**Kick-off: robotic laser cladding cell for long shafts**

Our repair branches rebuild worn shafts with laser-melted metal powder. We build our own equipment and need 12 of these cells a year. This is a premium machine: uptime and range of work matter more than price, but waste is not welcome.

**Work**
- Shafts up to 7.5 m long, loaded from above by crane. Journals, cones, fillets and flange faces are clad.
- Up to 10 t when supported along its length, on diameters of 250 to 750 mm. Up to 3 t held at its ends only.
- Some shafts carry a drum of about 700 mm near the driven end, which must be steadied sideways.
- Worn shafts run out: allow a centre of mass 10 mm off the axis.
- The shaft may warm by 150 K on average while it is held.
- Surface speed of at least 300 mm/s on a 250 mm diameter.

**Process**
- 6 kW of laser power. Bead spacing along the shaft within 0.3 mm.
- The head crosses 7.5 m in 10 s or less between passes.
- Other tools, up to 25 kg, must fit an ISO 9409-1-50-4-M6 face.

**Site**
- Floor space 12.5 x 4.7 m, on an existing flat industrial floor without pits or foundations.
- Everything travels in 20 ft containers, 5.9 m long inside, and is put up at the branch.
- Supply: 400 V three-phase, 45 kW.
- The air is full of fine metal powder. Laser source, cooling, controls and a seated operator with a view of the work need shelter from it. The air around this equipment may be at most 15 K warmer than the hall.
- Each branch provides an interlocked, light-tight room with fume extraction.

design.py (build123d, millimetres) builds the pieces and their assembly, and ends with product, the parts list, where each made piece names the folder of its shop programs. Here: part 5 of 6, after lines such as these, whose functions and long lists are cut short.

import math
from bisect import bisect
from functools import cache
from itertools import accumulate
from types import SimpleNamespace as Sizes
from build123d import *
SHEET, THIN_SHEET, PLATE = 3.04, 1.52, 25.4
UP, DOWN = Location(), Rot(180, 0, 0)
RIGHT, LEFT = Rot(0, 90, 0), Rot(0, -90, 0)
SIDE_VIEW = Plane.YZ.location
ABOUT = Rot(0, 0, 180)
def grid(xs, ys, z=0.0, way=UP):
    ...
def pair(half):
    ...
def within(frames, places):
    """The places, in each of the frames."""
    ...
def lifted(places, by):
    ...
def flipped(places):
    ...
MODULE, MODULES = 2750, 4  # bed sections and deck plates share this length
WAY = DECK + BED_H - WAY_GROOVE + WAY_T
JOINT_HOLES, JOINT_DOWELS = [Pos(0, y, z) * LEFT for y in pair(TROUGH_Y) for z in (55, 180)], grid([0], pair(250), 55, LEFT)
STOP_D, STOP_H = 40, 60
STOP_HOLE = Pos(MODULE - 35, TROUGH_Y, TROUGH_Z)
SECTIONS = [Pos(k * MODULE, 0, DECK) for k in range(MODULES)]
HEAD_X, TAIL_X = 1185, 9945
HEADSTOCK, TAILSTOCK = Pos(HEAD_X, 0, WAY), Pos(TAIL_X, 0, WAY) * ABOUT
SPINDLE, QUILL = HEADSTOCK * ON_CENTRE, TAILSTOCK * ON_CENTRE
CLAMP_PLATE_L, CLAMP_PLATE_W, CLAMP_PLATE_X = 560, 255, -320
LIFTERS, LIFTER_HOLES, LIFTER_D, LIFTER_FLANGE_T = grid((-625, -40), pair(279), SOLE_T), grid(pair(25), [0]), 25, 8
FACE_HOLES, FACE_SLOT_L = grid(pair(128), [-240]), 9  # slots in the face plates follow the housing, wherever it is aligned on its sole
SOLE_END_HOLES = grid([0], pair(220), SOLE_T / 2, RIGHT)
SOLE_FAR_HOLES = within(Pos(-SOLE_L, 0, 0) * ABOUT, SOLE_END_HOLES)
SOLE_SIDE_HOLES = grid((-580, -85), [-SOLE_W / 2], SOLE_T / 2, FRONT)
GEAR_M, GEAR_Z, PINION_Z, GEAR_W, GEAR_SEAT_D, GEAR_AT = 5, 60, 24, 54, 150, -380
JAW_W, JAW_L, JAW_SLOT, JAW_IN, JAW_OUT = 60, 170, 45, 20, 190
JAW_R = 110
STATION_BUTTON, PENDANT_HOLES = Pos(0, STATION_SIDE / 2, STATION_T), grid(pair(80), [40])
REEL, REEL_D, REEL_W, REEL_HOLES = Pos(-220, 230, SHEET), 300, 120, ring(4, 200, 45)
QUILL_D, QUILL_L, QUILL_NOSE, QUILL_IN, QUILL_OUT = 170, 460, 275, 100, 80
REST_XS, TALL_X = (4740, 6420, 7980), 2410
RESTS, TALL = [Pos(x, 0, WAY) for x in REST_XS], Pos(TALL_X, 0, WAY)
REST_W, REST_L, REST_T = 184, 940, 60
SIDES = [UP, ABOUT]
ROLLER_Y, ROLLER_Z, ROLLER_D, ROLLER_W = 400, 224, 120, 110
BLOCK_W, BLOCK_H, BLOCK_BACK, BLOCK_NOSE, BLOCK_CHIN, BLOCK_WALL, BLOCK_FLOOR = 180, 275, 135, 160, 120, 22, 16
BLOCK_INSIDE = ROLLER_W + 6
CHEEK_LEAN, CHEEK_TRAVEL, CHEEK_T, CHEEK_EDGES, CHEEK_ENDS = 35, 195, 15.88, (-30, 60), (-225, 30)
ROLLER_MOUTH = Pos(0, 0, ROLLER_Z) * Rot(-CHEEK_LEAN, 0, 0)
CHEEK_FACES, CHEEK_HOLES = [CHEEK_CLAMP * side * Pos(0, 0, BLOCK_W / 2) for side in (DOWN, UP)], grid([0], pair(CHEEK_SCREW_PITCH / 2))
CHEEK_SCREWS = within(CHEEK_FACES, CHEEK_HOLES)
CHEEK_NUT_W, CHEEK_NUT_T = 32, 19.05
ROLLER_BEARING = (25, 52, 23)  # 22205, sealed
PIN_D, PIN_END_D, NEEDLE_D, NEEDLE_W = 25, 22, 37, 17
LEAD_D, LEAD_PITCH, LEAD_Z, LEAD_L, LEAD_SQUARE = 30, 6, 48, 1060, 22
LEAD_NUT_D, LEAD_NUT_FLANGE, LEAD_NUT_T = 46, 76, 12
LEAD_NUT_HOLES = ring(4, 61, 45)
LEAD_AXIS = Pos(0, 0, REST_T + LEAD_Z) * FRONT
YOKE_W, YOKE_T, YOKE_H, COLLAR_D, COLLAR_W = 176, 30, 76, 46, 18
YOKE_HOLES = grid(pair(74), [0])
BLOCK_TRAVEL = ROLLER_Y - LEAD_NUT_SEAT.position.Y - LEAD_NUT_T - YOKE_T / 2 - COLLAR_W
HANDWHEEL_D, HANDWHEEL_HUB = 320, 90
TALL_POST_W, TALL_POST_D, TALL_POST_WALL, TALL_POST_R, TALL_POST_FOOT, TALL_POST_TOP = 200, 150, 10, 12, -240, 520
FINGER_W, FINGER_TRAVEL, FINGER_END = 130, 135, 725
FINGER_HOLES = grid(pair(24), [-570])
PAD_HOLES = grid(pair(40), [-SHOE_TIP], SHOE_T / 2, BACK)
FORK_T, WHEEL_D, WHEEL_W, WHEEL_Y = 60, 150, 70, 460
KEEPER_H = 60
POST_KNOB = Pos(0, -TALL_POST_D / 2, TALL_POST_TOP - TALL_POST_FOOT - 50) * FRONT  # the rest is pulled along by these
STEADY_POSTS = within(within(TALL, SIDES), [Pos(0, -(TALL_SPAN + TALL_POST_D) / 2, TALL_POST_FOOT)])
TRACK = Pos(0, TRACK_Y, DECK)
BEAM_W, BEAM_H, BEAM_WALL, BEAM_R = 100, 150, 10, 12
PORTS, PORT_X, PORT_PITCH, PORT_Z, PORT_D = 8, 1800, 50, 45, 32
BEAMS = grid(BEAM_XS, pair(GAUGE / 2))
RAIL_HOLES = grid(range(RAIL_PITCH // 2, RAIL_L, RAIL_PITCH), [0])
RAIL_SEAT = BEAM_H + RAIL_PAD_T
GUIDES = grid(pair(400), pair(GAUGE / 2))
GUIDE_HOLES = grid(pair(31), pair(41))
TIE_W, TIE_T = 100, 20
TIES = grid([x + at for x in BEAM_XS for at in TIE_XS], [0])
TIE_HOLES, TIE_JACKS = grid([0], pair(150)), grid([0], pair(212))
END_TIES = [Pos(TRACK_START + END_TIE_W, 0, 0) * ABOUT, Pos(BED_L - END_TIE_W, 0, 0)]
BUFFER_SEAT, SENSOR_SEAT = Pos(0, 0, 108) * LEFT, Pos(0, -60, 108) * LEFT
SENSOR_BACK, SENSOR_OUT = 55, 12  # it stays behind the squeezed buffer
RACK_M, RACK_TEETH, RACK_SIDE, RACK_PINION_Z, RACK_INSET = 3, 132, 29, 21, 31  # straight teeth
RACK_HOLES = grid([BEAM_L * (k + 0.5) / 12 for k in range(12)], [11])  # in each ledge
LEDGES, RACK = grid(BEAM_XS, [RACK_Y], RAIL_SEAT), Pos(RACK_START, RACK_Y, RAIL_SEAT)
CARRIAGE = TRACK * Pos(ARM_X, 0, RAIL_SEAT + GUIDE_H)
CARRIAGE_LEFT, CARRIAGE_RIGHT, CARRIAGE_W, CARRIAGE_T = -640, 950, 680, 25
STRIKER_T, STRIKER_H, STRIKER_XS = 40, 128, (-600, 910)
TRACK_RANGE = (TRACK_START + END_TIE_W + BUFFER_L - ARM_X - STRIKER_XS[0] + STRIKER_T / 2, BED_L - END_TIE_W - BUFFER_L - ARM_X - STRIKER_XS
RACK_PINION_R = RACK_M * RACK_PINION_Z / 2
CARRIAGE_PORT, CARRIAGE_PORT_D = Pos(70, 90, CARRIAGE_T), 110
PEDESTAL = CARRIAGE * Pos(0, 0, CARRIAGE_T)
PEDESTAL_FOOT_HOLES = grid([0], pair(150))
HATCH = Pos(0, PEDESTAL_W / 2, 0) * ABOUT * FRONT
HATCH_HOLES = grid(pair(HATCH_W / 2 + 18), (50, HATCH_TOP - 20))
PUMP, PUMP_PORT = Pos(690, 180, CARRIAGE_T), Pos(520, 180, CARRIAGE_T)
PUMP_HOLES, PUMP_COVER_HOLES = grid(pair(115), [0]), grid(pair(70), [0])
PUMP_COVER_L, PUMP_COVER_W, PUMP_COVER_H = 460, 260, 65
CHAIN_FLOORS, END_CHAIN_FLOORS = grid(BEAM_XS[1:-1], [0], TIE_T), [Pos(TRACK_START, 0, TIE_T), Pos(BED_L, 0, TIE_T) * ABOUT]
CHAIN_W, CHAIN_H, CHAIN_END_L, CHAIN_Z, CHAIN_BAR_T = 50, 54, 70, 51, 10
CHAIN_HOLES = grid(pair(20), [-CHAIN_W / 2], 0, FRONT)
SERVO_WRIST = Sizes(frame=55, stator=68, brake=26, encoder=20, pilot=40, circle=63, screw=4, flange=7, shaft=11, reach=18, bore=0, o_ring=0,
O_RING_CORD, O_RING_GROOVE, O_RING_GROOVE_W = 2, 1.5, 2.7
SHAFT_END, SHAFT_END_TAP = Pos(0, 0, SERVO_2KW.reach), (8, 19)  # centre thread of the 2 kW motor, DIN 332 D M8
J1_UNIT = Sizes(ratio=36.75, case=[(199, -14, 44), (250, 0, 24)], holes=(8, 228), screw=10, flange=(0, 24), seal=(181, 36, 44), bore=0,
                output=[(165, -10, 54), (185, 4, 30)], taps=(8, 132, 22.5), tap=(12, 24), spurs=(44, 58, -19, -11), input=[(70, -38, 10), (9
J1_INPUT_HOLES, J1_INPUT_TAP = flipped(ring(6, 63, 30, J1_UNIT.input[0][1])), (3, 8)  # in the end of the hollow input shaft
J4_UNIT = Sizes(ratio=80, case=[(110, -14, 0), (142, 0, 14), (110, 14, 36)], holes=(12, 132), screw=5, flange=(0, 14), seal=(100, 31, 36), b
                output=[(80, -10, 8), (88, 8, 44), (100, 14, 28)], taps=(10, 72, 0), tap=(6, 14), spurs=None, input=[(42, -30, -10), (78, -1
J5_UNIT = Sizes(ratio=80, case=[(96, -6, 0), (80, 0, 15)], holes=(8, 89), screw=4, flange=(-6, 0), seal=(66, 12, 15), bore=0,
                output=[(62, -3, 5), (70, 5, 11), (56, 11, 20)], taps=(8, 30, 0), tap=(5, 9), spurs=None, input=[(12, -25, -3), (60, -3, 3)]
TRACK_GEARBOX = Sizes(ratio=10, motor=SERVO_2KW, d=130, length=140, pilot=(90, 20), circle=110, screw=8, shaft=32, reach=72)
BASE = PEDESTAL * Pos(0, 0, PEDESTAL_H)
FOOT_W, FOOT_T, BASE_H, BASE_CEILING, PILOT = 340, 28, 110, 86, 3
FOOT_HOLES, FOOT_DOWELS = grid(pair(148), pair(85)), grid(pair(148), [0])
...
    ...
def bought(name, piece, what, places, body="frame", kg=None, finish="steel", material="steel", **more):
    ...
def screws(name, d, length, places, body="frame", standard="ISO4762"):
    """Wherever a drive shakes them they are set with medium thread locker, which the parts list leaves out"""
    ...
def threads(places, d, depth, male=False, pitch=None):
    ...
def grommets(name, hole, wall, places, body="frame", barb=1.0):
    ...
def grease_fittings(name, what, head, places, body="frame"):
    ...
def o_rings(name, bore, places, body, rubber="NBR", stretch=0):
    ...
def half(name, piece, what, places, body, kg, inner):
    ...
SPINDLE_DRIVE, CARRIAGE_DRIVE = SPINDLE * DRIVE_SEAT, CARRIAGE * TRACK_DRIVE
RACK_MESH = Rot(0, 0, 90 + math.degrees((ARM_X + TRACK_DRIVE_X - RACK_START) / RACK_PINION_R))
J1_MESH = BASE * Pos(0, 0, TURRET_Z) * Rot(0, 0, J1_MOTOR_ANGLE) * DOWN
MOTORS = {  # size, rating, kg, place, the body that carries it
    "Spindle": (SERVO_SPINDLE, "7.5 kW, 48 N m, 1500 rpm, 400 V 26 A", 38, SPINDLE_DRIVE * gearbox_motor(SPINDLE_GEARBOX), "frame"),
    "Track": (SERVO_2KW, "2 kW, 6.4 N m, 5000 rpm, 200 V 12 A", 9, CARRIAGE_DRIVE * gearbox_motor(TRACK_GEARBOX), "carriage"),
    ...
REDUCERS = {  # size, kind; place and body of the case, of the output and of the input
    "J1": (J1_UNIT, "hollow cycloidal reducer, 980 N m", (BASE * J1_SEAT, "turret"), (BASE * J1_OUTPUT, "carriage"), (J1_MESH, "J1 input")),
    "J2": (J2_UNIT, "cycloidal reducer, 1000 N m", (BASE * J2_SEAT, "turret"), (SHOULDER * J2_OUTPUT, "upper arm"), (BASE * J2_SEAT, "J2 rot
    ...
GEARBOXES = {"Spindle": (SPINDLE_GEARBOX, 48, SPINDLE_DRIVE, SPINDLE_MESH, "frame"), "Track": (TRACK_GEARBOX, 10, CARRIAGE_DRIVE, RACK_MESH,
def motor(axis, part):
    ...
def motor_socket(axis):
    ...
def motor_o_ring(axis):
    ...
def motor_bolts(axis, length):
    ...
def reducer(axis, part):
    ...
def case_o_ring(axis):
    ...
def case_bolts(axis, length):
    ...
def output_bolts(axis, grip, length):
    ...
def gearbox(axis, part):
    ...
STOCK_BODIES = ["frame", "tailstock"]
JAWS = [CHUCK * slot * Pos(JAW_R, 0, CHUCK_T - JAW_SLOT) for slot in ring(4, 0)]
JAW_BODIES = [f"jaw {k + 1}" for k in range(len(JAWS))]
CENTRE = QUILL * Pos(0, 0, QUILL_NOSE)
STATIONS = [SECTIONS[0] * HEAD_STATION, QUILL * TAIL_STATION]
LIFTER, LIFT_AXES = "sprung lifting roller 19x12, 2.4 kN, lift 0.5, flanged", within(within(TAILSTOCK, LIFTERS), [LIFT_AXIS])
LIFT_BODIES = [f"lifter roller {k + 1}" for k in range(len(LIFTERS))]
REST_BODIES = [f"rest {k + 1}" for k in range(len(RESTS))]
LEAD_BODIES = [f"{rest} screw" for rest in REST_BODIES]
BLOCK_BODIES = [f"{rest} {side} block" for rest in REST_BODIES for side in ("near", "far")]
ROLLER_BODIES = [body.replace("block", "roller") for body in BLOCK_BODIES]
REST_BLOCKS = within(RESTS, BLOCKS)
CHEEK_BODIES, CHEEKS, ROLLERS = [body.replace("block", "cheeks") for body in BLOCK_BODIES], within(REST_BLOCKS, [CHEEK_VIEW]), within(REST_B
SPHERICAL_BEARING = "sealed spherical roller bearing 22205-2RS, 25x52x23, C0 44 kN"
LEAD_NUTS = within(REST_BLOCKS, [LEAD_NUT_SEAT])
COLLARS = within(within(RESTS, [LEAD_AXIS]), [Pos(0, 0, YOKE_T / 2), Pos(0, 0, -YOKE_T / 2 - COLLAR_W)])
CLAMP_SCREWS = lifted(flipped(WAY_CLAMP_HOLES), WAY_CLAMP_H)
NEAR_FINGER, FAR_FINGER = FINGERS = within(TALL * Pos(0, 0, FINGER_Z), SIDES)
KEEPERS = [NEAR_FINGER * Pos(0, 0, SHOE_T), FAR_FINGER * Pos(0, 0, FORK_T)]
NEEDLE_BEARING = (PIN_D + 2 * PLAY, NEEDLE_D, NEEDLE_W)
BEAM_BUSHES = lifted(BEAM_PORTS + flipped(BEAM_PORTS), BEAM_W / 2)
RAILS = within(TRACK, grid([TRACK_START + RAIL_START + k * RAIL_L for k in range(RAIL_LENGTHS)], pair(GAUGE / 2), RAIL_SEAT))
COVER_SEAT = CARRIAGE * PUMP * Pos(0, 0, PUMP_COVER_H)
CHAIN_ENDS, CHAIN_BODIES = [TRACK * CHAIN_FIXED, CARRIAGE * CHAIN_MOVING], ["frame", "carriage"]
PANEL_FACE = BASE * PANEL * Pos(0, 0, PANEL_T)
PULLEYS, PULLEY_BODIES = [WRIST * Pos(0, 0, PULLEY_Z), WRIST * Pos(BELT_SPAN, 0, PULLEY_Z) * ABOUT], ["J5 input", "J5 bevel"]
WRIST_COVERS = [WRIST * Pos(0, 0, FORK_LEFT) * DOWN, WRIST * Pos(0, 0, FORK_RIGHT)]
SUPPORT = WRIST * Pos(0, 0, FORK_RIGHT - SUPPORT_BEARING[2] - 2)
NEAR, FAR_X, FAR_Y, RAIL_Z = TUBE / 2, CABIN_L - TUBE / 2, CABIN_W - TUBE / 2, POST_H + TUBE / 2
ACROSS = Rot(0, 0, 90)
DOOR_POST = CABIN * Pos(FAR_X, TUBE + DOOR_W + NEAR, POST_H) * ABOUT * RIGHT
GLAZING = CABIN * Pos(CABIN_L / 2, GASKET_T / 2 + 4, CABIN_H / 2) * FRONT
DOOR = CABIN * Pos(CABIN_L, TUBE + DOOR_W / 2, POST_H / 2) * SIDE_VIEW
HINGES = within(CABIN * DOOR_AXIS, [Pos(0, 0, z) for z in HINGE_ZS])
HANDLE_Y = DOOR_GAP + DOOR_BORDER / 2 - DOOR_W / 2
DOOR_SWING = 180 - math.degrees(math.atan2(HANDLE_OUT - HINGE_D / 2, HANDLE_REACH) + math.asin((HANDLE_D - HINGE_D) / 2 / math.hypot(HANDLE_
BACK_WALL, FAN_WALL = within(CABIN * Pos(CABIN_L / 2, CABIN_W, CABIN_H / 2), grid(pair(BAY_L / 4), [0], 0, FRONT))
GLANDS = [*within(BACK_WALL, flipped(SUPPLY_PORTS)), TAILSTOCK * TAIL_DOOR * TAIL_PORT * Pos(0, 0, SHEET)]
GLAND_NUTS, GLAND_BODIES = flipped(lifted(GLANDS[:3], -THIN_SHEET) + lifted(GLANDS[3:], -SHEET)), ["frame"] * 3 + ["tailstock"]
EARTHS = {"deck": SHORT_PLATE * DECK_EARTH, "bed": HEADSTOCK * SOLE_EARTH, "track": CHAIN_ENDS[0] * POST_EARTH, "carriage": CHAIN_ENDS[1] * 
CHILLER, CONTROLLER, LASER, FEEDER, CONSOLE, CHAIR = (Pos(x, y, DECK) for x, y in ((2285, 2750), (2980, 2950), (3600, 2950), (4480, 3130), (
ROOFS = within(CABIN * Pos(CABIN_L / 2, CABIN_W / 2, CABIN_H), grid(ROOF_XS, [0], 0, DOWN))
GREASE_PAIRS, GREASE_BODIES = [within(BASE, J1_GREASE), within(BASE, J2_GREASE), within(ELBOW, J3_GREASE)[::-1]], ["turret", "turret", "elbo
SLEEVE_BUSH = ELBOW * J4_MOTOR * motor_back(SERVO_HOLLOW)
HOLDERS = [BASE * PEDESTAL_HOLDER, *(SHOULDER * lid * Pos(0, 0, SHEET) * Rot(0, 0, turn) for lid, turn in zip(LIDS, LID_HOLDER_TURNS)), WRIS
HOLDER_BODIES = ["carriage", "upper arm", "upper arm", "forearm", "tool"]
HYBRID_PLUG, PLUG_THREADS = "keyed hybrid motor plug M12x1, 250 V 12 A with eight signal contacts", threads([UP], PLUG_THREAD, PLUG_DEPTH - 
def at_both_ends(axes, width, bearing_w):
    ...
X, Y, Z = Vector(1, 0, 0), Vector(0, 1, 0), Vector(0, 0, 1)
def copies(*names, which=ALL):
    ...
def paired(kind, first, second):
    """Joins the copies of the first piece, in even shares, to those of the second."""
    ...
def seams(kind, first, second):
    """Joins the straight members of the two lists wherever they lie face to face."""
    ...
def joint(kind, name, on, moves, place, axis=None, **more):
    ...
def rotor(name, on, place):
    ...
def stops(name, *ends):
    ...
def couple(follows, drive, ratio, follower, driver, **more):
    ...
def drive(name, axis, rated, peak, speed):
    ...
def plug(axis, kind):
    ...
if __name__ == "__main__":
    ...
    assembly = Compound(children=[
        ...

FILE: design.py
        *screws("Tailstock hood screw", 6, 12, lifted(within(QUILL, FACE_HOLES) + within(TAILSTOCK, SOLE_END_HOLES + SOLE_FAR_HOLES), SHEET), "tailstock", "ISO7380"),  # Tailstock hood screw
        *screws("Lower door screw", 6, 12, within(TAILSTOCK, lifted(SOLE_SIDE_HOLES, SHEET)), "tailstock", "ISO7380"),  # Lower door screw
        *screws("Upper door screw", 5, 10, within(TAILSTOCK, TAIL_LIP_HOLES), "tailstock", "ISO7380"),  # Upper door screw
        *bought("Lifter", make_lifter_body(), LIFTER, within(TAILSTOCK, LIFTERS), "tailstock", 0.35),  # Lifter
        *bought("Lifter roller", make_lifter_roller(), LIFTER, LIFT_AXES, LIFT_BODIES, 0.03),  # Lifter roller
        *screws("Lifter screw", 8, 20, within(within(TAILSTOCK, LIFTERS), lifted(LIFTER_HOLES, LIFTER_FLANGE_T)), "tailstock"),  # Lifter screw
        *made("Tailstock handle", MILD, GREEN, QUILL * Pos(-20, -185, SHEET) * ACROSS, "tailstock", like="Door handle"),  # Tailstock handle
        *bought("Cable reel", make_cable_reel(), "enclosed spring cable reel with slip rings, 12 cores, 10 m", TAILSTOCK * TAIL_DOOR * REEL, "tailstock", 9, BLACK, threads=threads(flipped(REEL_HOLES), 6, 12)),  # Cable reel
        *screws("Reel screw", 6, 12, within(TAILSTOCK * TAIL_DOOR * REEL, flipped(lifted(REEL_HOLES, -SHEET))), "tailstock", "ISO7380"),  # Reel screw

        *made("Rest base", C45, GREEN, RESTS, REST_BODIES),  # Rest base
        *made("Way clamp", C45, GREEN, within(RESTS + [TALL], SIDES), REST_BODIES + ["tall rest"]),  # Way clamp
        *screws("Rest clamp screw", 16, 120, within(within(RESTS, SIDES), CLAMP_SCREWS), REST_BODIES, "ISO4017"),  # Rest clamp screw
        *made("Rest block", IRON, GREEN, REST_BLOCKS, BLOCK_BODIES),  # Rest block
        *made("Rest roller", C45, "steel", ROLLERS, ROLLER_BODIES),  # Rest roller
        *half("Roller bearing", ROLLER_BEARING, SPHERICAL_BEARING, at_both_ends(ROLLERS, ROLLER_W, ROLLER_BEARING[2]), ROLLER_BODIES, 0.08, False),  # Roller bearing
        *half("Roller bearing inner ring", ROLLER_BEARING, SPHERICAL_BEARING, at_both_ends(ROLLERS, ROLLER_W, ROLLER_BEARING[2]), CHEEK_BODIES, 0.15, True),  # Roller bearing inner ring
        *made("Roller pin", GEAR_STEEL, "steel", ROLLERS, CHEEK_BODIES),  # Roller pin
        *made("Left cheek", STRUCTURAL, GREEN, CHEEKS, CHEEK_BODIES),  # Left cheek
        *made("Right cheek", STRUCTURAL, GREEN, CHEEKS, CHEEK_BODIES),  # Right cheek
        *made("Cheek nut", STRUCTURAL, "steel", within(CHEEKS, lifted(CHEEK_FACES, (BLOCK_INSIDE - BLOCK_W) / 2 - CHEEK_NUT_T)), CHEEK_BODIES),  # Cheek nut
        *bought("Cheek screw", make_countersunk_screw(16, 50), "countersunk socket screw M16x50, class 10.9", within(CHEEKS, CHEEK_SCREWS), CHEEK_BODIES, 0.09, "blackened steel", threads=threads([Pos(0, 0, -10)], 16, 40, True)),  # Cheek screw
        *bought("Lead screw", make_lead_screw(), "right- and left-hand lead screw Tr30x6 with two flanged nuts", within(RESTS, [LEAD_AXIS]), LEAD_BODIES, 4.8, threads=threads([Pos(0, 0, LEAD_L / 2)], 8, 18)),  # Lead screw
        *bought("Lead nut", make_lead_nut(), "right- and left-hand lead screw Tr30x6 with two flanged nuts", LEAD_NUTS, BLOCK_BODIES, 0.75, "bronze", "phosphor bronze"),  # Lead nut
        *bought("Lead nut screw", make_cap_screw(6, 20), "socket cap screw M6x20, class 12.9", within(LEAD_NUTS, lifted(LEAD_NUT_HOLES, LEAD_NUT_T)), BLOCK_BODIES, 0.0076, "blackened steel", threads=threads([Pos(0, 0, -LEAD_NUT_T)], 6, 8, True)),  # Lead nut screw
        *made("Screw yoke", IRON, GREEN, lifted(RESTS, REST_T), REST_BODIES),  # Screw yoke
        *screws("Yoke screw", 10, 80, within(RESTS, lifted(YOKE_HOLES, REST_T + YOKE_H - 15)), REST_BODIES),  # Yoke screw
        *made("Screw collar", "phosphor bronze", "bronze", COLLARS, LEAD_BODIES),  # Screw collar
        *screws("Collar screw", 8, 10, within(COLLARS, [COLLAR_SCREW]), LEAD_BODIES, "ISO4026"),  # Collar screw
        *bought("Handwheel", make_handwheel(), "spoked handwheel DIN 950, 320, square 22", RESTS[0] * LEAD_AXIS * Pos(0, 0, LEAD_L / 2 - 35), LEAD_BODIES[0], 4.5, "steel", IRON),  # Handwheel
        *screws("Handwheel screw", 8, 70, RESTS[0] * LEAD_AXIS * Pos(0, 0, LEAD_L / 2 - 35 + HANDWHEEL_HUB), LEAD_BODIES[0]),  # Handwheel screw

        *made("Steady beam", MILD, GREEN, TALL, "tall rest"),  # Steady beam
        *screws("Steady clamp screw", 16, 90, within(within(TALL, SIDES), CLAMP_SCREWS), "tall rest"),  # Steady clamp screw
        *made("Steady post", MILD, GREEN, STEADY_POSTS, "tall rest"),  # Steady post
        *bought("Post knob", make_post_knob(), "mushroom knob 56 with M10 stud", within(STEADY_POSTS, [POST_KNOB]), "tall rest", 0.11, GREEN, "PA6", threads=threads([UP], 10, TALL_POST_WALL, True)),  # Post knob
        *made("Steady cap", MILD, GREEN, FINGERS, "tall rest"),  # Steady cap
        *made("Shoe finger", MILD, GREEN, NEAR_FINGER, "shoe finger"),  # Shoe finger
        *made("Steady shoe", "phosphor bronze", "bronze", NEAR_FINGER, "shoe finger"),  # Steady shoe
        *screws("Shoe screw", 8, 20, within(NEAR_FINGER, lifted(PAD_HOLES, 8)), "shoe finger"),  # Shoe screw
        *made("Wheel finger", MILD, GREEN, FAR_FINGER, "wheel finger"),  # Wheel finger
        *made("Steady wheel", C45, GREEN, FAR_FINGER * WHEEL_AXIS, "steady wheel"),  # Steady wheel
        *bought("Wheel bearing", make_ring(*NEEDLE_BEARING), "sealed needle roller bearing RNA 4904-2RS, 25x37x17", at_both_ends(FAR_FINGER * WHEEL_AXIS, WHEEL_W, NEEDLE_W), "steady wheel", 0.06),  # Wheel bearing
        *made("Wheel pin", GEAR_STEEL, "steel", FAR_FINGER * WHEEL_AXIS, "wheel finger"),  # Wheel pin

        *screws("Wheel pin screw", 10, WHEEL_SCREW_L, FAR_FINGER * WHEEL_SCREW * Pos(0, 0, WHEEL_SCREW_L), "wheel finger", "ISO4026"),  # Wheel pin screw
        *made("Finger keeper", MILD, GREEN, KEEPERS, "tall rest"),  # Finger keeper
        *screws("Shoe keeper screw", 16, 100, within(KEEPERS[0], lifted(FINGER_HOLES, KEEPER_H - 18)), "tall rest"),  # Shoe keeper screw
        *screws("Wheel keeper screw", 16, 120, within(KEEPERS[1], lifted(FINGER_HOLES, KEEPER_H - 18)), "tall rest"),  # Wheel keeper screw

        *made("Track beam", MILD, GREEN, within(TRACK, BEAMS)),  # Track beam
        *made("Rail pad", MILD, GREEN, within(TRACK, lifted(BEAMS, RAIL_SEAT))),  # Rail pad
        *grommets("Beam bush", PORT_D, BEAM_WALL, within(within(TRACK, BEAMS[:2]), BEAM_BUSHES)),  # Beam bush
        *made("Track tie", MILD, GREEN, within(TRACK, TIES)),  # Track tie
        *screws("Track jack screw", 16, TIE_T, within(within(TRACK, TIES), lifted(TIE_JACKS, TIE_T)), standard="ISO4026"),  # Track jack screw
        *screws("Track anchor", 12, 35, within(within(TRACK, TIES), lifted(TIE_HOLES, TIE_T)), standard="ISO10642"),  # Track anchor
        *made("Chain floor", MILD, GREEN, within(TRACK, CHAIN_FLOORS)),  # Chain floor
        *made("End chain floor", MILD, GREEN, within(TRACK, END_CHAIN_FLOORS)),  # End chain floor
        *made("Chain post", MILD, GREEN, CHAIN_ENDS[0]),  # Chain post
        *made("Chain driver", MILD, GREEN, CHAIN_ENDS[1], "carriage"),  # Chain driver
        *bought("Chain end", make_chain_end(), "end bracket with strain relief for a drag chain 54x50", CHAIN_ENDS, CHAIN_BODIES, 0.15, "black plastic", "PA6-GF30", threads=threads(CHAIN_HOLES, 6, 7)),  # Chain end
        *screws("Chain screw", 6, 16, within(CHAIN_ENDS, lifted(CHAIN_HOLES, CHAIN_BAR_T)), CHAIN_BODIES),  # Chain screw
        *made("End tie", MILD, GREEN, within(TRACK, END_TIES)),  # End tie
        *bought("Buffer", make_buffer(), "rubber buffer 80x63 with M12 stud", within(TRACK, within(END_TIES, [BUFFER_SEAT])), kg=0.45, finish="black rubber", material="rubber NR", threads=threads([UP], 12, 16, True)),  # Buffer
        *bought("Limit switch", make_limit_switch(), "ultrasonic proximity switch M12x1, 24 V, set to 70", within(TRACK, within(END_TIES, [SENSOR_SEAT])), kg=0.03, threads=threads([UP], 12, SENSOR_BACK, True, 1)),  # Limit switch
        *made("Rack ledge", MILD, GREEN, within(TRACK, LEDGES)),  # Rack ledge
        *bought("Rack", make_rack(), "hardened rack module 3, 29x29, set of eight lengths", TRACK * RACK, kg=57, finish="blackened steel"),  # Rack
        *screws("Rack screw", 8, 45, within(within(TRACK, LEDGES), lifted(RACK_HOLES, RACK_SIDE))),  # Rack screw
        *bought("Rail", make_rail(), "profile rail size 35, black chromed, 2000 long, of a matched set", RAILS, kg=12.6, finish="blackened steel"),  # Rail
        *screws("Rail screw", 8, 30, within(RAILS, lifted(RAIL_HOLES, 15))),  # Rail screw
        *bought("Guide block", make_guide_block(), "flanged ball runner block size 35", within(CARRIAGE, GUIDES), "carriage", 1.6, threads=threads(GUIDE_HOLES, 10, 18)),  # Guide block
        *made("Carriage plate", MILD, GREEN, CARRIAGE, "carriage"),  # Carriage plate
        *grommets("Carriage bush", CARRIAGE_PORT_D, CARRIAGE_T, CARRIAGE * CARRIAGE_PORT, "carriage"),  # Carriage bush
        *screws("Guide screw", 10, 30, within(within(CARRIAGE, GUIDES), lifted(GUIDE_HOLES, 14)), "carriage"),  # Guide screw
        *made("Striker", MILD, GREEN, within(CARRIAGE, grid(STRIKER_XS, [0])), "carriage"),  # Striker
        *gearbox("Track", "case"),  # Track gearbox case
        *gearbox("Track", "output"),  # Track gearbox output
        *gearbox("Track", "input"),  # Track gearbox input
        *screws("Track gearbox screw", 8, 40, within(CARRIAGE_DRIVE, lifted(gearbox_holes(TRACK_GEARBOX), CARRIAGE_T)), "carriage"),  # Track gearbox screw
        *made("Rack pinion", GEAR_STEEL, "steel", CARRIAGE_DRIVE * RACK_MESH * Pos(0, 0, TRACK_GEARBOX.reach - RACK_SIDE), "Track pinion"),  # Rack pinion
        *motor("Track", "stator"),  # Track stator
        *motor("Track", "brake"),  # Track brake
        *motor("Track", "encoder"),  # Track encoder
        *motor("Track", "rotor"),  # Track rotor
        *motor_bolts("Track", 30),  # Track motor screw
        *made("Pedestal shell", MILD, GREEN, PEDESTAL, "carriage"),  # Pedestal shell
        *made("Pedestal back", MILD, GREEN, PEDESTAL, "carriage"),  # Pedestal back
        *made("Hatch cover", MILD, GREEN, PEDESTAL * HATCH, "carriage"),  # Hatch cover
        *bought("Edge trim", make_edge_trim(), "rubber edge trim for 3 mm sheet, 290 long", PEDESTAL * HATCH, "carriage", 0.02, "black rubber", "rubber EPDM"),  # Edge trim
        *screws("Hatch screw", 6, 12, within(PEDESTAL * HATCH, lifted(HATCH_HOLES, SHEET)), "carriage", "ISO7380"),  # Hatch screw
        *made("Pedestal foot", MILD, GREEN, within(PEDESTAL, PEDESTAL_FEET), "carriage"),  # Pedestal foot
        *made("Pedestal top", MILD, GREEN, BASE, "carriage"),  # Pedestal top
        *screws("Pedestal screw", 12, 45, within(within(CARRIAGE, PEDESTAL_FEET), flipped(PEDESTAL_FOOT_HOLES)), "carriage"),  # Pedestal screw
        *bought("Oil pump", make_oil_pump(), "lubricator 24 V 10 W with tank and five metered outlets", CARRIAGE * PUMP, "carriage", 1.5, BLACK, "PA6", threads=threads(lifted(PUMP_COVER_HOLES, PUMP_COVER_H - THIN_SHEET), 6, 12)),  # Oil pump
        *screws("Oil pump screw", 6, 12, within(CARRIAGE * PUMP, lifted(PUMP_HOLES, 4)), "carriage"),  # Oil pump screw
        *made("Pump cover", "steel DC01", GREEN, COVER_SEAT * DOWN, "carriage"),  # Pump cover
        *screws("Pump cover screw", 6, 12, within(COVER_SEAT, PUMP_COVER_HOLES), "carriage", "ISO7380"),  # Pump cover screw

        *made("Arm base", "ductile iron", GREEN, BASE, "carriage"),  # Arm base
        *bought("Base dowel", make_dowel(10, 40), "ISO2338 10x40", within(BASE, lifted(FOOT_DOWELS, -16)), "carriage"),  # Base dowel
        *screws("Base screw", 16, 50, within(BASE, lifted(FOOT_HOLES, FOOT_T)), "carriage"),  # Base screw
        *bought("Eye bolt", make_eye_bolt(), "eye bolt DIN 580 M12", within(BASE, EYES), "carriage", 0.18, GREEN, threads=threads([UP], 12, 20, True)),  # Eye bolt
        *bought("Base vent", make_base_vent(), "pressure compensation vent M12 with cap, IP67", BASE * BASE_VENT, "carriage", 0.04, GREEN, "PA6", threads=threads([UP], 12, 12, True)),  # Base vent
        *made("Base panel", MILD, GREEN, BASE * PANEL, "carriage"),  # Base panel
        *screws("Panel screw", 5, 12, within(PANEL_FACE, PANEL_HOLES), "carriage"),  # Panel screw
        *bought("Arm socket", make_arm_socket(POWER_INSERT, (140, 43), POWER_SOCKET_HOLES), "keyed modular heavy-duty connector 24 B with hood, 500 V: 6 x 70 A, 3 x 40 A, 20 x 16 A and earth", PANEL_FACE * POWER_SOCKET, "carriage", 0.7, GREEN, "aluminium A380"),  # Arm socket
        *bought("Signal socket", make_arm_socket(SIGNAL_INSERT, (46, 80), SIGNAL_SOCKET_HOLES), "keyed heavy-duty connector with hood, 50 V, 42 x 5 A", PANEL_FACE * SIGNAL_SOCKET, "carriage", 0.3, GREEN, "aluminium A380"),  # Signal socket
        *screws("Socket screw", 4, 8, within(PANEL_FACE, lifted(SOCKET_HOLES, 3)), "carriage"),  # Socket screw
        *bought("Battery box", make_battery_box(), "encoder backup battery 3.6 V in its holder", PANEL_FACE * BATTERY, "carriage", 0.05, "black plastic", "ABS"),  # Battery box
        *screws("Battery screw", 4, 8, within(PANEL_FACE * BATTERY, lifted(BATTERY_HOLES, 3)), "carriage"),  # Battery screw
        *bought("Air fitting", make_fitting(), "push-in fitting M5 for 4 mm tube", within(PANEL_FACE, AIR_PORTS), "carriage", 0.004, "nickel", "brass", threads=threads([UP], 5, 5, True)),  # Air fitting
        *bought("Standoff", make_ring(3, 4.2, BOARD_GAP), "STANDOFF M3x12", within(PANEL_FACE, flipped(STANDOFFS)), "carriage"),  # Standoff
        *made("Brake board", "FR4", "green plastic", BASE * PANEL * BOARD, "carriage"),  # Brake board
        *screws("Board screw", 3, 6, within(BASE * PANEL * BOARD, lifted(BOARD_HOLES, BOARD_T)), "carriage"),  # Board screw
        *reducer("J1", "case"),  # J1 reducer case
        *reducer("J1", "output"),  # J1 reducer output
        *reducer("J1", "input"),  # J1 reducer input
        *reducer("J1", "seal"),  # J1 reducer seal
        *case_bolts("J1", 40),  # J1 case screw
        *output_bolts("J1", 20, 40),  # J1 output screw
        *case_o_ring("J1"),  # J1 case O-ring
        *o_rings("J1 output O-ring", J1_OUTPUT_O_RING, BASE * J1_OUTPUT * Pos(0, 0, output_face(J1_UNIT) - O_RING_GROOVE / 2), "carriage"),  # J1 output O-ring
        *bought("Tube seal", make_ring(CABLE_TUBE_D, TUBE_SEAL_D + 0.3, TUBE_SEAL_W), "radial lip seal 50x72x8", within(BASE, lifted(TUBE_SEAL_SEAT[0], -TUBE_SEAL_SEAT[2])), "carriage", 0.03, "black rubber", "rubber NBR"),  # Tube seal
        *made("J1 gear", GEAR_STEEL, "steel", J1_MESH * Pos(0, 0, J1_GEAR_AT), "J1 input"),  # J1 gear
        *screws("J1 gear screw", 3, 10, within(J1_MESH, lifted(J1_INPUT_HOLES, J1_LIP_T)), "J1 input"),  # J1 gear screw
        *made("J1 pinion", GEAR_STEEL, "steel", BASE * J1_MOTOR * Pos(0, 0, J1_PINION_AT), "J1 rotor"),  # J1 pinion
        *bought("J1 pinion washer", make_ring(*J1_PINION_WASHER), "hardened washer DIN 6340 8.4x23x4", BASE * J1_MOTOR * SHAFT_END * Pos(0, 0, J1_LIP_T), "J1 rotor", 0.011),  # J1 pinion washer
        *screws("J1 pinion screw", 8, 20, BASE * J1_MOTOR * SHAFT_END * Pos(0, 0, J1_LIP_T + J1_PINION_WASHER[2]), "J1 rotor"),  # J1 pinion screw
        *motor("J1", "stator"),  # J1 stator
        *motor("J1", "brake"),  # J1 brake
        *motor("J1", "encoder"),  # J1 encoder
        *motor("J1", "rotor"),  # J1 rotor
        *motor_bolts("J1", 25),  # J1 motor screw
        *motor_o_ring("J1"),  # J1 motor O-ring
        *made("Turret", A356, GREEN, BASE, "turret"),  # Turret
        *made("Cable tube", "stainless steel 304", "stainless steel", BASE * Pos(0, 0, CABLE_TUBE_Z[0]), "turret"),  # Cable tube
        *grommets("Tube bush", CABLE_TUBE_D - 2 * CABLE_TUBE_WALL, 10, BASE * Pos(0, 0, CABLE_TUBE_Z[1]), "turret", barb=0.3),  # Tube bush
        *reducer("J2", "case"),  # J2 reducer case
        *reducer("J2", "output"),  # J2 reducer output
        *reducer("J2", "input"),  # J2 reducer input
        *reducer("J2", "seal"),  # J2 reducer seal
        *case_bolts("J2", 40),  # J2 case screw
        *output_bolts("J2", HUB_T - PILOT, 45),  # J2 output screw
        *case_o_ring("J2"),  # J2 case O-ring
        *motor("J2", "stator"),  # J2 stator
        *motor("J2", "brake"),  # J2 brake
        *motor("J2", "encoder"),  # J2 encoder
        *motor("J2", "rotor"),  # J2 rotor
        *motor_bolts("J2", 25),  # J2 motor screw
        *motor_o_ring("J2"),  # J2 motor O-ring
        *made("Upper arm", A356, GREEN, SHOULDER, "upper arm"),  # Upper arm
        *grommets("Arm bush", PORT_D, LINK_WALL, within(SHOULDER, ARM_PORTS), "upper arm"),  # Arm bush
        *made("Arm lid", "aluminium 5052-H32", GREEN, within(SHOULDER, LIDS), "upper arm"),  # Arm lid
        *screws("Lid screw", 5, 12, within(within(SHOULDER, LIDS), lifted(LID_HOLES, SHEET)), "upper arm", "ISO7380"),  # Lid screw
        *reducer("J3", "case"),  # J3 reducer case
        *reducer("J3", "output"),  # J3 reducer output
        *reducer("J3", "input"),  # J3 reducer input
        *reducer("J3", "seal"),  # J3 reducer seal
        *case_bolts("J3", 35),  # J3 case screw
        *output_bolts("J3", HUB_T - PILOT, 40),  # J3 output screw
        *case_o_ring("J3"),  # J3 case O-ring
        *motor("J3", "stator"),  # J3 stator
        *motor("J3", "brake"),  # J3 brake
        *motor("J3", "encoder"),  # J3 encoder
        *motor("J3", "rotor"),  # J3 rotor
        *motor_bolts("J3", 20),  # J3 motor screw
        *motor_o_ring("J3"),  # J3 motor O-ring
        *made("Elbow", A356, GREEN, ELBOW, "elbow"),  # Elbow
        *grease_fittings("Grease nipple", "grease nipple DIN 71412", NIPPLE, [ports[0] for ports in GREASE_PAIRS], GREASE_BODIES),  # Grease nipple
        *grease_fittings("Grease relief", "grease relief fitting 0.3 bar", RELIEF, [ports[1] for ports in GREASE_PAIRS], GREASE_BODIES),  # Grease relief
        *made("Motor cowl", "PA12", GREEN, ELBOW * COWL, "elbow"),  # Motor cowl
        *screws("Cowl screw", 4, 12, within(ELBOW * COWL, COWL_HOLES), "elbow", "ISO7380"),  # Cowl screw
        *reducer("J4", "case"),  # J4 reducer case
        *reducer("J4", "output"),  # J4 reducer output
        *reducer("J4", "input"),  # J4 reducer input
        *reducer("J4", "seal"),  # J4 reducer seal
        *case_bolts("J4", 20),  # J4 case screw
        *output_bolts("J4", FOREARM_WALL_Z[1] - output_face(J4_UNIT), 20),  # J4 output screw
        *motor("J4", "stator"),  # J4 stator
        *motor("J4", "brake"),  # J4 brake
        *motor("J4", "encoder"),  # J4 encoder
        *motor("J4", "rotor"),  # J4 rotor
        *motor_bolts("J4", 16),  # J4 motor screw
        *made("Drive tube", C45, "steel", ELBOW * J4_MOTOR * Pos(0, 0, 4), "J4 rotor"),  # Drive tube
        *made("Cable sleeve", "stainless steel 304", "stainless steel", FOREARM * Pos(0, 0, output_face(J4_UNIT) - SLEEVE_L), "forearm"),  # Cable sleeve
        *made("Sleeve bush", "phosphor bronze", "bronze", SLEEVE_BUSH, "elbow"),  # Sleeve bush
        *screws("Sleeve bush screw", 3, 10, within(SLEEVE_BUSH, lifted(SLEEVE_BUSH_HOLES, SLEEVE_BUSH_T)), "elbow"),  # Sleeve bush screw
        *bought("Motor plug", make_motor_plug(False), HYBRID_PLUG, [motor_socket("J4"), motor_socket("J5")], ["elbow", "forearm"], 0.02, "nickel", "brass", threads=PLUG_THREADS),  # Motor plug
        *bought("Angled plug", make_motor_plug(True), "angled " + HYBRID_PLUG, motor_socket("J6"), "wrist", 0.025, "nickel", "brass", threads=PLUG_THREADS),  # Angled plug
        *made("Forearm", A356, GREEN, FOREARM, "forearm"),  # Forearm
        *made("Wrist fork", A356, GREEN, WRIST, "forearm"),  # Wrist fork
        *screws("Fork screw", 6, 20, within(FOREARM, FORK_SCREWS), "forearm", "ISO10642"),  # Fork screw
        *motor("J5", "stator"),  # J5 stator
        *motor("J5", "brake"),  # J5 brake
        *motor("J5", "encoder"),  # J5 encoder
        *motor("J5", "rotor"),  # J5 rotor
        *motor_bolts("J5", 14),  # J5 motor screw
        *bought("Bevel case", make_bevel_case(), "bevel gearbox size 80, 1:1", WRIST * BEVEL_SEAT, "forearm", 0.9, "aluminium", AL6061, threads=threads(within(BEVEL_MOTOR, flipped(motor_holes(SERVO_WRIST))), 4, 8)),  # Bevel case
        *bought("Bevel output", make_bevel_output(), "bevel gearbox size 80, 1:1", WRIST * BEVEL_SEAT, "J5 bevel", 0.1),  # Bevel output
        *bought("Bevel input", make_bevel_input(), "bevel gearbox size 80, 1:1", WRIST * J5_MOTOR, "J5 rotor", 0.05),  # Bevel input
        *screws("Bevel screw", 4, 14, within(WRIST * BEVEL_SEAT, flipped(lifted(BEVEL_HOLES, J5_UNIT.flange[0]))), "forearm"),  # Bevel screw
        *bought("Pulley", make_pulley(), "timing pulley HTD 5M, 24 teeth, bore 12", PULLEYS, PULLEY_BODIES, 0.035, "aluminium", AL6061, threads=threads([PULLEY_HOLE], 4, 12.5)),  # Pulley
        *screws("Pulley screw", 4, 8, within(PULLEYS, lifted([PULLEY_HOLE], -5)), PULLEY_BODIES, "ISO4026"),  # Pulley screw
        *bought("Belt", make_belt(), "timing belt HTD 450-5M-9", PULLEYS[0] * Pos(0, 0, (PULLEY_W - BELT_W) / 2), "forearm", 0.016, "black rubber", "rubber CR"),  # Belt
        *reducer("J5", "case"),  # J5 reducer case
        *reducer("J5", "output"),  # J5 reducer output
        *reducer("J5", "input"),  # J5 reducer input
        *reducer("J5", "seal"),  # J5 reducer seal
        *case_bolts("J5", 14),  # J5 case screw
        *output_bolts("J5", WRIST_GRIP, 12),  # J5 output screw
        *bought("Cover gasket", make_cover_gasket(), "self-adhesive EPDM foam strip 3x2, 0.66 m", WRIST_COVERS, "forearm", 0.001, "black foam", "foam"),  # Cover gasket
        *made("Belt cover", "PA12", GREEN, WRIST_COVERS[0], "forearm"),  # Belt cover
        *made("Cable cover", "PA12", GREEN, WRIST_COVERS[1], "forearm"),  # Cable cover
        *screws("Wrist cover screw", 4, 16, within(WRIST_COVERS, lifted(WRIST_COVER_HOLES, 9)), "forearm"),  # Wrist cover screw
        *made("Wrist body", A356, GREEN, HAND, "wrist"),  # Wrist body
        *made("Trunnion", C45, "steel", HAND * TRUNNION, "wrist"),  # Trunnion
        *half("Wrist bearing outer ring", SUPPORT_BEARING, "sealed ball bearing 6807", SUPPORT, "forearm", 0.014, False),  # Wrist bearing outer ring
        *half("Wrist bearing inner ring", SUPPORT_BEARING, "sealed ball bearing 6807", SUPPORT, "wrist", 0.016, True),  # Wrist bearing inner ring
        *made("Motor adapter", AL6061, GREEN, HAND * J6_SEAT, "wrist"),  # Motor adapter
        *screws("Adapter screw", 5, 20, within(HAND * J6_SEAT, ADAPTER_HOLES), "wrist"),  # Adapter screw
        *motor("J6", "stator"),  # J6 stator
        *motor("J6", "brake"),  # J6 brake
        *motor("J6", "encoder"),  # J6 encoder
        *motor("J6", "rotor"),  # J6 rotor
        *screws("J6 motor screw", 4, 12, within(HAND * J6_SEAT, lifted(motor_holes(SERVO_WRIST), -5)), "wrist"),  # J6 motor screw
        *reducer("J6", "case"),  # J6 reducer case
        *reducer("J6", "output"),  # J6 reducer output
        *reducer("J6", "input"),  # J6 reducer input
        *reducer("J6", "seal"),  # J6 reducer seal
        *case_bolts("J6", 30),  # J6 case screw
        *output_bolts("J6", 5, 12),  # J6 output screw
        *made("Tool flange", C45, "blackened steel", TOOL, "tool"),  # Tool flange

        *bought("Flange dowel", make_dowel(6, 16), "ISO2338 6x16", TOOL * FLANGE_DOWEL * Pos(0, 0, 2 - FLANGE_T), "tool"),  # Flange dowel
        *made("Head bracket", AL6061, GREEN, TOOL, "tool"),  # Head bracket
        *screws("Bracket screw", 6, 16, within(TOOL, lifted(FLANGE_TAPS, BRACKET_SEAT)), "tool"),  # Bracket screw
        *made("Bracket cap", AL6061, GREEN, TOOL, "tool"),  # Bracket cap
        *screws("Bracket cap screw", 5, 25, within(TOOL, lifted(BRACKET_CAP_HOLES, BRACKET_CAP_GRIP)), "tool"),  # Bracket cap screw
        *bought("Line holder", make_line_holder(), "conduit holder 18 with ball insert and M8 stud", HOLDERS, HOLDER_BODIES, 0.05, GREEN, AL6061, threads=threads([UP], 8, HOLDER_STUD, True)),  # Line holder
        *bought("Holder nut", make_nut(), "ISO4032 M8", within(SHOULDER, flipped(LIDS)), "upper arm"),  # Holder nut
        *made("Head body", AL6061, "aluminium", HEAD, "tool", threads=threads([Pos(0, 0, JACKET_Z[1])], NOZZLE_THREAD, 12, True, NOZZLE_PITCH)),  # Head body
        *made("Water jacket", "brass C360", "nickel", HEAD, "tool", threads=threads([Pos(0, 0, JACKET_Z[1])], NOZZLE_THREAD, 10, False, NOZZLE_PITCH)),  # Water jacket
        *made("Nozzle core", "copper", "copper", HEAD, "tool"),  # Nozzle core
        *made("Nozzle cone", "copper", "nickel", HEAD, "tool"),  # Nozzle cone
        *bought("Head fitting", make_fitting(), "push-in fitting M5 for 4 mm tube", within(HEAD, GAS_PORT + WATER_PORTS + POWDER_PORTS), "tool", 0.004, "nickel", "brass", threads=threads([UP], 5, 5, True)),  # Head fitting
        *bought("Cover glass", make_optic(GLASS_D, GLASS_T), "fused silica cover glass 30x3", HEAD * Pos(0, 0, GLASS_SEAT - GLASS_T), "tool", 0.005, "clear", "glass"),  # Cover glass
        *o_rings("Glass O-ring", O_RING_D, HEAD * Pos(0, 0, GLASS_SEAT - GLASS_T - O_RING_GAP / 2), "tool", "FKM"),  # Glass O-ring
        *made("Glass sleeve", AL6061, "aluminium", HEAD, "tool"),  # Glass sleeve
        *bought("Lens", make_optic(OPTIC_D, LENS_T), "fused silica focusing lens 30, f 150, in its cell, for 1070 nm", HEAD * Pos(0, 0, OPTIC_SEAT), "tool", 0.012, "clear", "glass"),  # Lens
        *made("Lens spacer", AL6061, "aluminium", HEAD * Pos(0, 0, OPTIC_SEAT + LENS_T), "tool"),  # Lens spacer
        *bought("Collimator", make_optic(OPTIC_D, LENS_T), "fused silica collimating lens 30, f 60, in its cell, for 1070 nm", HEAD * Pos(0, 0, COLLIMATOR_Z), "tool", 0.012, "clear", "glass"),  # Collimator
        *o_rings("Lens O-ring", O_RING_D, HEAD * Pos(0, 0, COLLIMATOR_Z + LENS_T + O_RING_GAP / 2), "tool", "FKM"),  # Lens O-ring
        *bought("Fibre socket", make_fibre_socket(), "QBH fibre socket", HEAD, "tool", 0.09, GREEN, AL6061),  # Fibre socket
        *screws("Fibre socket screw", 3, 10, within(HEAD, lifted(SOCKET_SCREWS, 4)), "tool"),  # Fibre socket screw

        *made("Cabin post", MILD, WHITE, within(CABIN, grid((NEAR, FAR_X), (NEAR, FAR_Y), 0, LEFT))),  # Cabin post
        *made("Door post", MILD, WHITE, DOOR_POST),  # Door post
        *made("Long roof rail", MILD, WHITE, [CABIN * Pos(0, NEAR, RAIL_Z), CABIN * Pos(CABIN_L, FAR_Y, RAIL_Z) * ABOUT]),  # Long roof rail
        *made("Short roof rail", MILD, WHITE, [CABIN * Pos(FAR_X, 0, RAIL_Z) * ACROSS, CABIN * Pos(NEAR, CABIN_W, RAIL_Z) * ACROSS * ABOUT]),  # Short roof rail
        *made("Cabin sill", MILD, WHITE, CABIN * Pos(TUBE, NEAR, NEAR)),  # Cabin sill
        *grommets("Sill bush", PORT_D, TUBE, within(CABIN * Pos(TUBE, NEAR, NEAR), lifted(SILL_PORTS, NEAR))),  # Sill bush
        *made("Back rail", MILD, WHITE, CABIN * Pos(TUBE, FAR_Y, NEAR)),  # Back rail
        *made("Side rail", MILD, WHITE, [CABIN * Pos(NEAR, TUBE, NEAR) * ACROSS, CABIN * Pos(CABIN_L / 2, TUBE, RAIL_Z) * ACROSS]),  # Side rail
        *made("Roof panel", "steel DC01", WHITE, ROOFS),  # Roof panel
        *screws("Roof screw", 4, 8, within(ROOFS, ROOF_HOLES)),  # Roof screw
        *made("Back panel", "steel DC01", WHITE, BACK_WALL),  # Back panel
        *made("Fan panel", "steel DC01", WHITE, FAN_WALL),  # Fan panel
        *bought("Fan", make_fan(), "filter fan unit 400 V 1.1 kW, 4500 m3/h at 300 Pa, with fine filters ePM1 and filter gauge", FAN_WALL * FAN, kg=55, finish=BLACK, threads=threads(FAN_HOLES, 6, 10)),  # Fan
        *screws("Fan screw", 6, 10, within(FAN_WALL * FAN, lifted(FAN_HOLES, THIN_SHEET)), standard="ISO7380"),  # Fan screw
        *bought("Gland", make_gland(), "cable gland M32x1.5 with inserts for 10 to 21", GLANDS, GLAND_BODIES, 0.03, "black plastic", "PA6", threads=threads([UP], 32, 11, True, 1.5)),  # Gland
        *bought("Gland nut", make_gland_nut(), "gland lock nut M32x1.5", GLAND_NUTS, GLAND_BODIES, 0.006, "black plastic", "PA6", threads=threads([Pos(0, 0, 7)], 32, 7, False, 1.5)),  # Gland nut
        *screws("Earth screw", 8, 10, list(EARTHS.values()), ["frame"] * 3 + ["carriage", "tailstock"], "ISO4017"),  # Earth screw
        *made("Left panel", "steel DC01", WHITE, CABIN * Pos(0, CABIN_W / 2, CABIN_H / 2) * SIDE_VIEW),  # Left panel
        *made("Right panel", "steel DC01", WHITE, CABIN * Pos(CABIN_L, (CABIN_W + DOOR_W + TUBE) / 2, POST_H / 2) * ABOUT * SIDE_VIEW),  # Right panel

        *bought("Glazing gasket", make_glazing_gasket(), "glazing channel for 12 mm, 9 m", GLAZING, kg=2.6, finish="black rubber", material="rubber EPDM"),  # Glazing gasket
        *made("Front pane", "acrylic", "#3f7a3a clear", within(GLAZING, grid((-PANE_L, 0, PANE_L), [0]))),  # Front pane
        *made("Pane strip", "acrylic", "#3f7a3a clear", within(GLAZING, grid(pair(PANE_L / 2), [0]))),  # Pane strip
        *made("Door frame", MILD, GREEN, DOOR, "door"),  # Door frame
        *bought("Glazing tape", make_glazing_tape(), "double-sided acrylic foam tape 12x1.1, 3.5 m", DOOR, "door", 0.035, "grey foam", "foam"),  # Glazing tape
        *made("Door pane", "acrylic", "#3f7a3a clear", DOOR, "door"),  # Door pane
        *made("Door handle", MILD, BLACK, DOOR * Pos(HANDLE_Y, HANDLE_Z - POST_H / 2, 0), "door"),  # Door handle
        *bought("Hinge pin half", make_hinge_half(True), "weld-on lift-off hinge 100, lower half with pin", HINGES, "frame", 0.11, WHITE),  # Hinge pin half
        *bought("Hinge socket half", make_hinge_half(False), "weld-on lift-off hinge 100, upper half", HINGES, "door", 0.09, GREEN),  # Hinge socket half
        *bought("Door switch", make_door_switch(), "safety door switch 24 V with holding magnet", DOOR_POST * SWITCH_MOUNT, kg=0.12, finish="black plastic", material="PA6"),  # Door switch
        *screws("Door switch screw", 4, 30, within(DOOR_POST, lifted(SWITCH_SEATS, 25))),  # Door switch screw
        *bought("Chiller", make_chiller(), "water chiller 400 V 7 kW, two circuits", CHILLER, kg=230, finish=BLACK),  # Chiller
        *bought("Controller", make_controller(), "robot controller 400 V 20 kVA, main switch and breakers, eight servo drivers, 24 V 10 A supply, safety contactors, safety-rated pose monitor", CONTROLLER, kg=180, finish=BLACK),  # Controller
        *bought("Laser source", make_laser_source(), "fibre laser 6 kW, 400 V 18 kW", LASER, kg=260, finish=BLACK),  # Laser source
        *bought("Powder feeder", make_powder_feeder(), "twin-hopper powder feeder 230 V 0.4 kW", FEEDER, kg=75, finish=BLACK),  # Powder feeder
        *bought("Console", make_console(), "operator console 24 V with touch panel", CONSOLE, kg=45, finish=BLACK, threads=threads([BUTTON_SEAT], 22, 30, False, 1)),  # Console
        *bought("Stop button", make_stop_button(), "emergency stop button 22, two break contacts", [CONSOLE * BUTTON_SEAT, *within(STATIONS, [STATION_BUTTON])], ["frame", *STOCK_BODIES], 0.06, "red plastic", "PA6", threads=threads([UP], 22, 28, True, 1)),  # Stop button
        *bought("Chair", make_chair(), "operator's stool with back", CHAIR, kg=8, finish="black plastic", material="PP"),  # Chair
    ])

    PLATES = ["Bed deck plate", "Notched deck plate", "Track deck plate", "Short deck plate", "Rear deck plate"]
    EDGES, JOISTS = ["Right edge beam", "Left edge beam", "Notch edge beam"], ["Joist", "Short joist"]
    CABIN_FRAME = ["Cabin post", "Door post", "Long roof rail", "Short roof rail", "Cabin sill", "Back rail", "Side rail"]
    CABIN_PANELS = ["Back panel", "Fan panel", "Left panel", "Right panel"]
    CABINETS = ["Chiller", "Controller", "Laser source", "Powder feeder", "Console", "Chair"]
    PRESSED = [("Front bearing cone", "Spindle"), ("Rear bearing inner ring", "Spindle"), ("Spindle seal", "Bearing cap"), ("Spindle gear", "Spindle"),
               ("Spindle pinion", "Spindle gearbox output"), ("Roller bearing", "Rest roller"), ("Roller bearing inner ring", "Roller pin"), ("Roller pin", "Left cheek"), ("Roller pin", "Right cheek"),
               ("Wheel bearing", "Steady wheel"), ("Rack pinion", "Track gearbox output"),
               ("Trunnion", "Wrist body"), ("Wrist bearing outer ring", "Wrist fork"), ("Wrist bearing inner ring", "Trunnion"),
               ("Base dowel", "Pedestal top"), ("Housing dowel", "Sole plate"), ("Headstock door nut", "Headstock back"),
               ("Standoff", "Base panel"), ("Door nut", "Tailstock hood"), ("Hood plug", "Tailstock hood"), ("Hood bush", "Headstock back"),
               ("Carriage bush", "Carriage plate"), ("Tube seal", "Arm base"), ("Tube bush", "Cable tube"), ("Arm bush", "Upper arm"), ("Sill bush", "Cabin sill"),
               *((f"{axis} gearbox input", f"{axis} rotor") for axis in GEARBOXES),  # gripped by the unit's own clamping hub
               ("Live centre", "Quill")]  # its Morse taper holds itself, and the draw-off nut frees it
    WELDED = [("Headstock front", "Headstock hood"), ("Headstock back", "Headstock hood"), ("Tailstock face", "Tailstock hood"), ("Tailstock end", "Tailstock hood"), ("Tailstock handle", "Tailstock face"),
              ("Steady post", "Steady beam"), ("Steady cap", "Steady post"), ("Striker", "Carriage plate"), ("Chain driver", "Carriage plate"), ("Chain post", "End chain floor"), ("Pedestal back", "Pedestal shell"), ("Pedestal foot", "Pedestal shell"),
              ("Pedestal top", "Pedestal shell"), ("Pedestal top", "Pedestal back"), ("Door handle", "Door frame"), ("Hinge pin half", "Door post"), ("Hinge socket half", "Door frame")]
    GLUED = [("Glazing tape", "Door frame"), ("Door pane", "Glazing tape"), ("Cover gasket", "Wrist fork"), ("Edge trim", "Hatch cover"),
             ("Cable tube", "Turret"), ("Cable sleeve", "J4 reducer output"), ("Drive tube", "J4 rotor"),  # retaining compound
             ("Key screw", "Quill barrel"), ("Spindle nut", "Spindle"), ("Cylinder rod", "Quill")]  # thread locker

    TAIL_BACK = SECTIONS[-1].position.X + STOP_HOLE.position.X - STOP_D / 2 - TAIL_X + CLAMP_PLATE_X - CLAMP_PLATE_L / 2
    LEAD_TURNS = 360 * BLOCK_TRAVEL / LEAD_PITCH
    # Along the ways each slide runs until it meets a neighbour; those on its left are first parked against the headstock.
    SLIDES, SLIDE_XS = ["tall rest", *REST_BODIES, "tailstock"], [TALL_X, *REST_XS, TAIL_X]
    STAND_OFF = SHEET + 0.55 * 6 + REST_W / 2  # a cover and the heads of its screws
    SPACINGS = [STAND_OFF, (TALL_POST_W + HANDWHEEL_D) / 2, REST_W, REST_W, STAND_OFF]
    MEETINGS = [("Headstock face screw-3", "Steady beam-1"), ("Steady post-1", "Handwheel-1"), ("Rest base-1", "Rest base-2"), ("Rest base-2", "Rest base-3"),
                ("Rest base-3", "Tailstock hood screw-3"), ("Clamp plate-4", "Way stop-1")]
    PARKED = [HEAD_X + at - x for at, x in zip(accumulate(SPACINGS), SLIDE_XS)]
    AHEAD = [b - a - spacing for a, b, spacing in zip(SLIDE_XS, SLIDE_XS[1:], SPACINGS[1:])] + [TAIL_BACK]
    CLAMPS = ["Way clamp-7", "Way clamp-1", "Way clamp-3", "Way clamp-5", "Clamp plate-3"]

    product = {
        "name": "robotic laser cladding cell",
        "yearly": 12,
        "pieces": PIECES,
        "bodies": BODIES,
        "joins": [
            *seams("weld", PLATES + JOISTS, JOISTS + EDGES),
            *seams("weld", ["Track beam"], ["Rail pad", "Track tie", "End tie", "Rack ledge"]),
            *seams("weld", ["Chain floor", "End chain floor"], ["Track tie"]),
            *seams("weld", CABIN_FRAME, CABIN_FRAME + CABIN_PANELS + PLATES),
            *seams("glue", ["Glazing gasket"], CABIN_FRAME),
            *seams("rests", CABINETS, PLATES),
            *seams("rests", ["Powder tray"], ["Bed section"]),
            ["Pendant-1", "Pendant holder-1", "rests"],
            ["Nozzle cone-1", "Water jacket-1", "solder"], ["Head bracket-1", "Head body-1", "clamp"], ["Bracket cap-1", "Head body-1", "clamp"],
            *([strip, pane, "glue"] for k, strip in enumerate(copies("Pane strip")) for pane in copies("Front pane")[k:k + 2]),
            *(join for kind, pairs in (("press", PRESSED), ("weld", WELDED), ("glue", GLUED)) for a, b in pairs for join in paired(kind, a, b)),
            *([bush, f"Track beam-{k // len(BEAM_BUSHES) + 1}", "press"] for k, bush in enumerate(copies("Beam bush"))),
            *([plug, "Bed section-4", "press"] for plug in copies("Blanking plug")),
            *([dowel, f"Bed section-{k // len(JOINT_DOWELS) + 1}", "press"] for k, dowel in enumerate(copies("Bed dowel"))),
            *([ring, "Spindle housing-1", "press"] for ring in copies("Front bearing cup", "Rear bearing outer ring"))],
        "joints": [
            joint("slide", "track", "frame", "carriage", CARRIAGE, X, range=TRACK_RANGE),
            joint("hinge", "J1", "carriage", "turret", BASE, range=[-170, 170]),
            joint("hinge", "J2", "turret", "upper arm", SHOULDER, range=[-105, 145]),
            joint("hinge", "J3", "upper arm", "elbow", ELBOW, range=[-200, 70]),
            joint("hinge", "J4", "elbow", "forearm", FOREARM, range=[-200, 200]),
            joint("hinge", "J5", "forearm", "wrist", WRIST, range=[-140, 140]),
            joint("hinge", "J6", "wrist", "tool", TOOL, range=[-360, 360]),
            joint("hinge", "spindle", "frame", "spindle", SPINDLE),
            *(rotor(f"{axis} rotor", body, place) for axis, (m, rating, kg, place, body) in MOTORS.items()),
            *(rotor(f"{axis} pinion", body, place) for axis, (g, kg, place, mesh, body) in GEARBOXES.items()),
            rotor("J1 input", "turret", J1_MESH), rotor("J5 input", "forearm", PULLEYS[0]), rotor("J5 bevel", "forearm", PULLEYS[1]),
            *(joint("slide", name, "spindle", name, place, Plane(place).x_dir, range=[JAW_IN - JAW_R, JAW_OUT - JAW_R], holds_by=[jaw, "Chuck-1"]) for name, place, jaw in zip(JAW_BODIES, JAWS, copies("Chuck jaw"))),
            *(joint("slide", name, "frame", name, Pos(x, 0, WAY), X, range=[PARKED[k], AHEAD[k]], after=dict(zip(SLIDES[:k], PARKED)), holds_by=[CLAMPS[k], f"Way strip-{3 * (x // MODULE) + 1}"])
              for k, (name, x) in enumerate(zip(SLIDES, SLIDE_XS))),
            joint("slide", "quill", "tailstock", "quill", QUILL, range=[-QUILL_IN, QUILL_OUT]),
            joint("hinge", "centre point", "quill", "centre point", CENTRE),
            *(rotor(name, "tailstock", place) for name, place in zip(LIFT_BODIES, LIFT_AXES)),
            joint("slide", "shoe finger", "tall rest", "shoe finger", NEAR_FINGER, Y, range=[0, FINGER_TRAVEL], holds_by=["Finger keeper-1", "Shoe finger-1"]),
            joint("slide", "wheel finger", "tall rest", "wheel finger", FAR_FINGER, -Y, range=[0, FINGER_TRAVEL], holds_by=["Finger keeper-2", "Wheel finger-1"]),
            joint("hinge", "steady wheel", "wheel finger", "steady wheel", FAR_FINGER * WHEEL_AXIS),
            *(joint("hinge", name, rest, name, place * LEAD_AXIS, range=[0, LEAD_TURNS]) for name, rest, place in zip(LEAD_BODIES, REST_BODIES, RESTS)),
            *(joint("slide", name, REST_BODIES[n // 2], name, place, Plane(place).y_dir, range=[0, BLOCK_TRAVEL]) for n, (name, place) in enumerate(zip(BLOCK_BODIES, REST_BLOCKS))),
            *(joint("slide", name, on, name, place * ROLLER_MOUTH, range=[0, CHEEK_TRAVEL], holds_by=[f"Left cheek-{n + 1}", f"Rest block-{n + 1}"])
              for n, (name, on, place) in enumerate(zip(CHEEK_BODIES, BLOCK_BODIES, REST_BLOCKS))),
            *(rotor(name, on, place) for name, on, place in zip(ROLLER_BODIES, CHEEK_BODIES, ROLLERS)),
            joint("hinge", "door", "frame", "door", HINGES[0], range=[0, DOOR_SWING], lifts_off=True)],
        "stops": [
            *stops("track", (TRACK_RANGE[0], "Striker-1", "Buffer-1"), (TRACK_RANGE[1], "Striker-2", "Buffer-2")),
            *(stop for name, jaw in zip(JAW_BODIES, copies("Chuck jaw")) for stop in stops(name, (JAW_IN - JAW_R, jaw, "Chuck-1"), (JAW_OUT - JAW_R, jaw, "Chuck-1"))),
            *(stop for k, name in enumerate(SLIDES) for stop in stops(name, (PARKED[k], *MEETINGS[k]), (AHEAD[k], *MEETINGS[k + 1]))),
            *stops("quill", (-QUILL_IN, "Cylinder rod-1", "Cylinder-1"), (QUILL_OUT, "Cylinder rod-1", "Cylinder-1")),
            *stops("shoe finger", (0, "Shoe finger-1", "Shoe keeper screw-1"), (FINGER_TRAVEL, "Shoe finger-1", "Shoe keeper screw-1")),
            *stops("wheel finger", (0, "Wheel finger-1", "Wheel keeper screw-1"), (FINGER_TRAVEL, "Wheel finger-1", "Wheel keeper screw-1")),
            *(stop for n, name in enumerate(BLOCK_BODIES) for stop in stops(name, (0, f"Rest block-{n + 1}", f"Rest clamp screw-{2 * n + 1}"), (BLOCK_TRAVEL, f"Lead nut-{n + 1}", f"Screw collar-{n + 1}"))),
            *(stop for n, name in enumerate(CHEEK_BODIES) for stop in stops(name, *((at, f"Cheek screw-{4 * n + k}", f"Rest block-{n + 1}") for at, k in ((0, 3), (CHEEK_TRAVEL, 4))))),
            *stops("door", (0, "Door pane-1", "Door switch-1"), (DOOR_SWING, "Door handle-1", "Right panel-1"))],
        "couples": [
            couple("Track pinion", "track", math.degrees(1 / RACK_PINION_R), "Rack pinion", "Rack"),
            couple("Spindle pinion", "spindle", -GEAR_Z / PINION_Z, "Spindle pinion", "Spindle gear"),
            *(couple(f"{axis} rotor", f"{axis} pinion", g.ratio, f"{axis} gearbox input", f"{axis} gearbox output", unit=True) for axis, (g, *more) in GEARBOXES.items()),
            couple("J1 input", "J1", J1_UNIT.ratio, "J1 reducer input", "J1 reducer output", unit=True),
            couple("J1 rotor", "J1 input", -J1_GEAR_Z / J1_PINION_Z, "J1 pinion", "J1 gear"),
            *(couple(f"{axis} rotor", axis, -REDUCERS[axis][0].ratio, f"{axis} reducer input", f"{axis} reducer output", unit=True) for axis in ("J2", "J3", "J4", "J6")),
            couple("J5 input", "J5", -J5_UNIT.ratio, "J5 reducer input", "J5 reducer output", unit=True),
            {"follows": "J5 bevel", "drive": "J5 input", "between": ["Pulley-2", "Pulley-1"], "belt": "Belt-1"},
            couple("J5 rotor", "J5 bevel", 1, "Bevel input", "Bevel output", unit=True),
            *({"follows": name, "drive": LEAD_BODIES[n // 2], "ratio": LEAD_PITCH / 360, "between": [f"Lead nut-{n + 1}", f"Lead screw-{n // 2 + 1}"], "unit": True} for n, name in enumerate(BLOCK_BODIES))],
        "drives": [
            drive("track", "Track", 1900, 4500, 1000), drive("spindle", "Spindle", 2200, 4500, 180),
            drive("J1", "J1", 800, 2000, 200), drive("J2", "J2", 1000, 2500, 200), drive("J3", "J3", 400, 1000, 250),
            drive("J4", "J4", 52, 137, 400), drive("J5", "J5", 52, 137, 400), drive("J6", "J6", 32, 73, 700),
            {"joint": "quill", "by": ["Cylinder-1", "Cylinder rod-1"], "rated": 20000, "peak": 21800, "speed": 20}],
        "tools": [{"on": "Tool flange-1", "at": TOOL.position, "payload_kg": 25}],
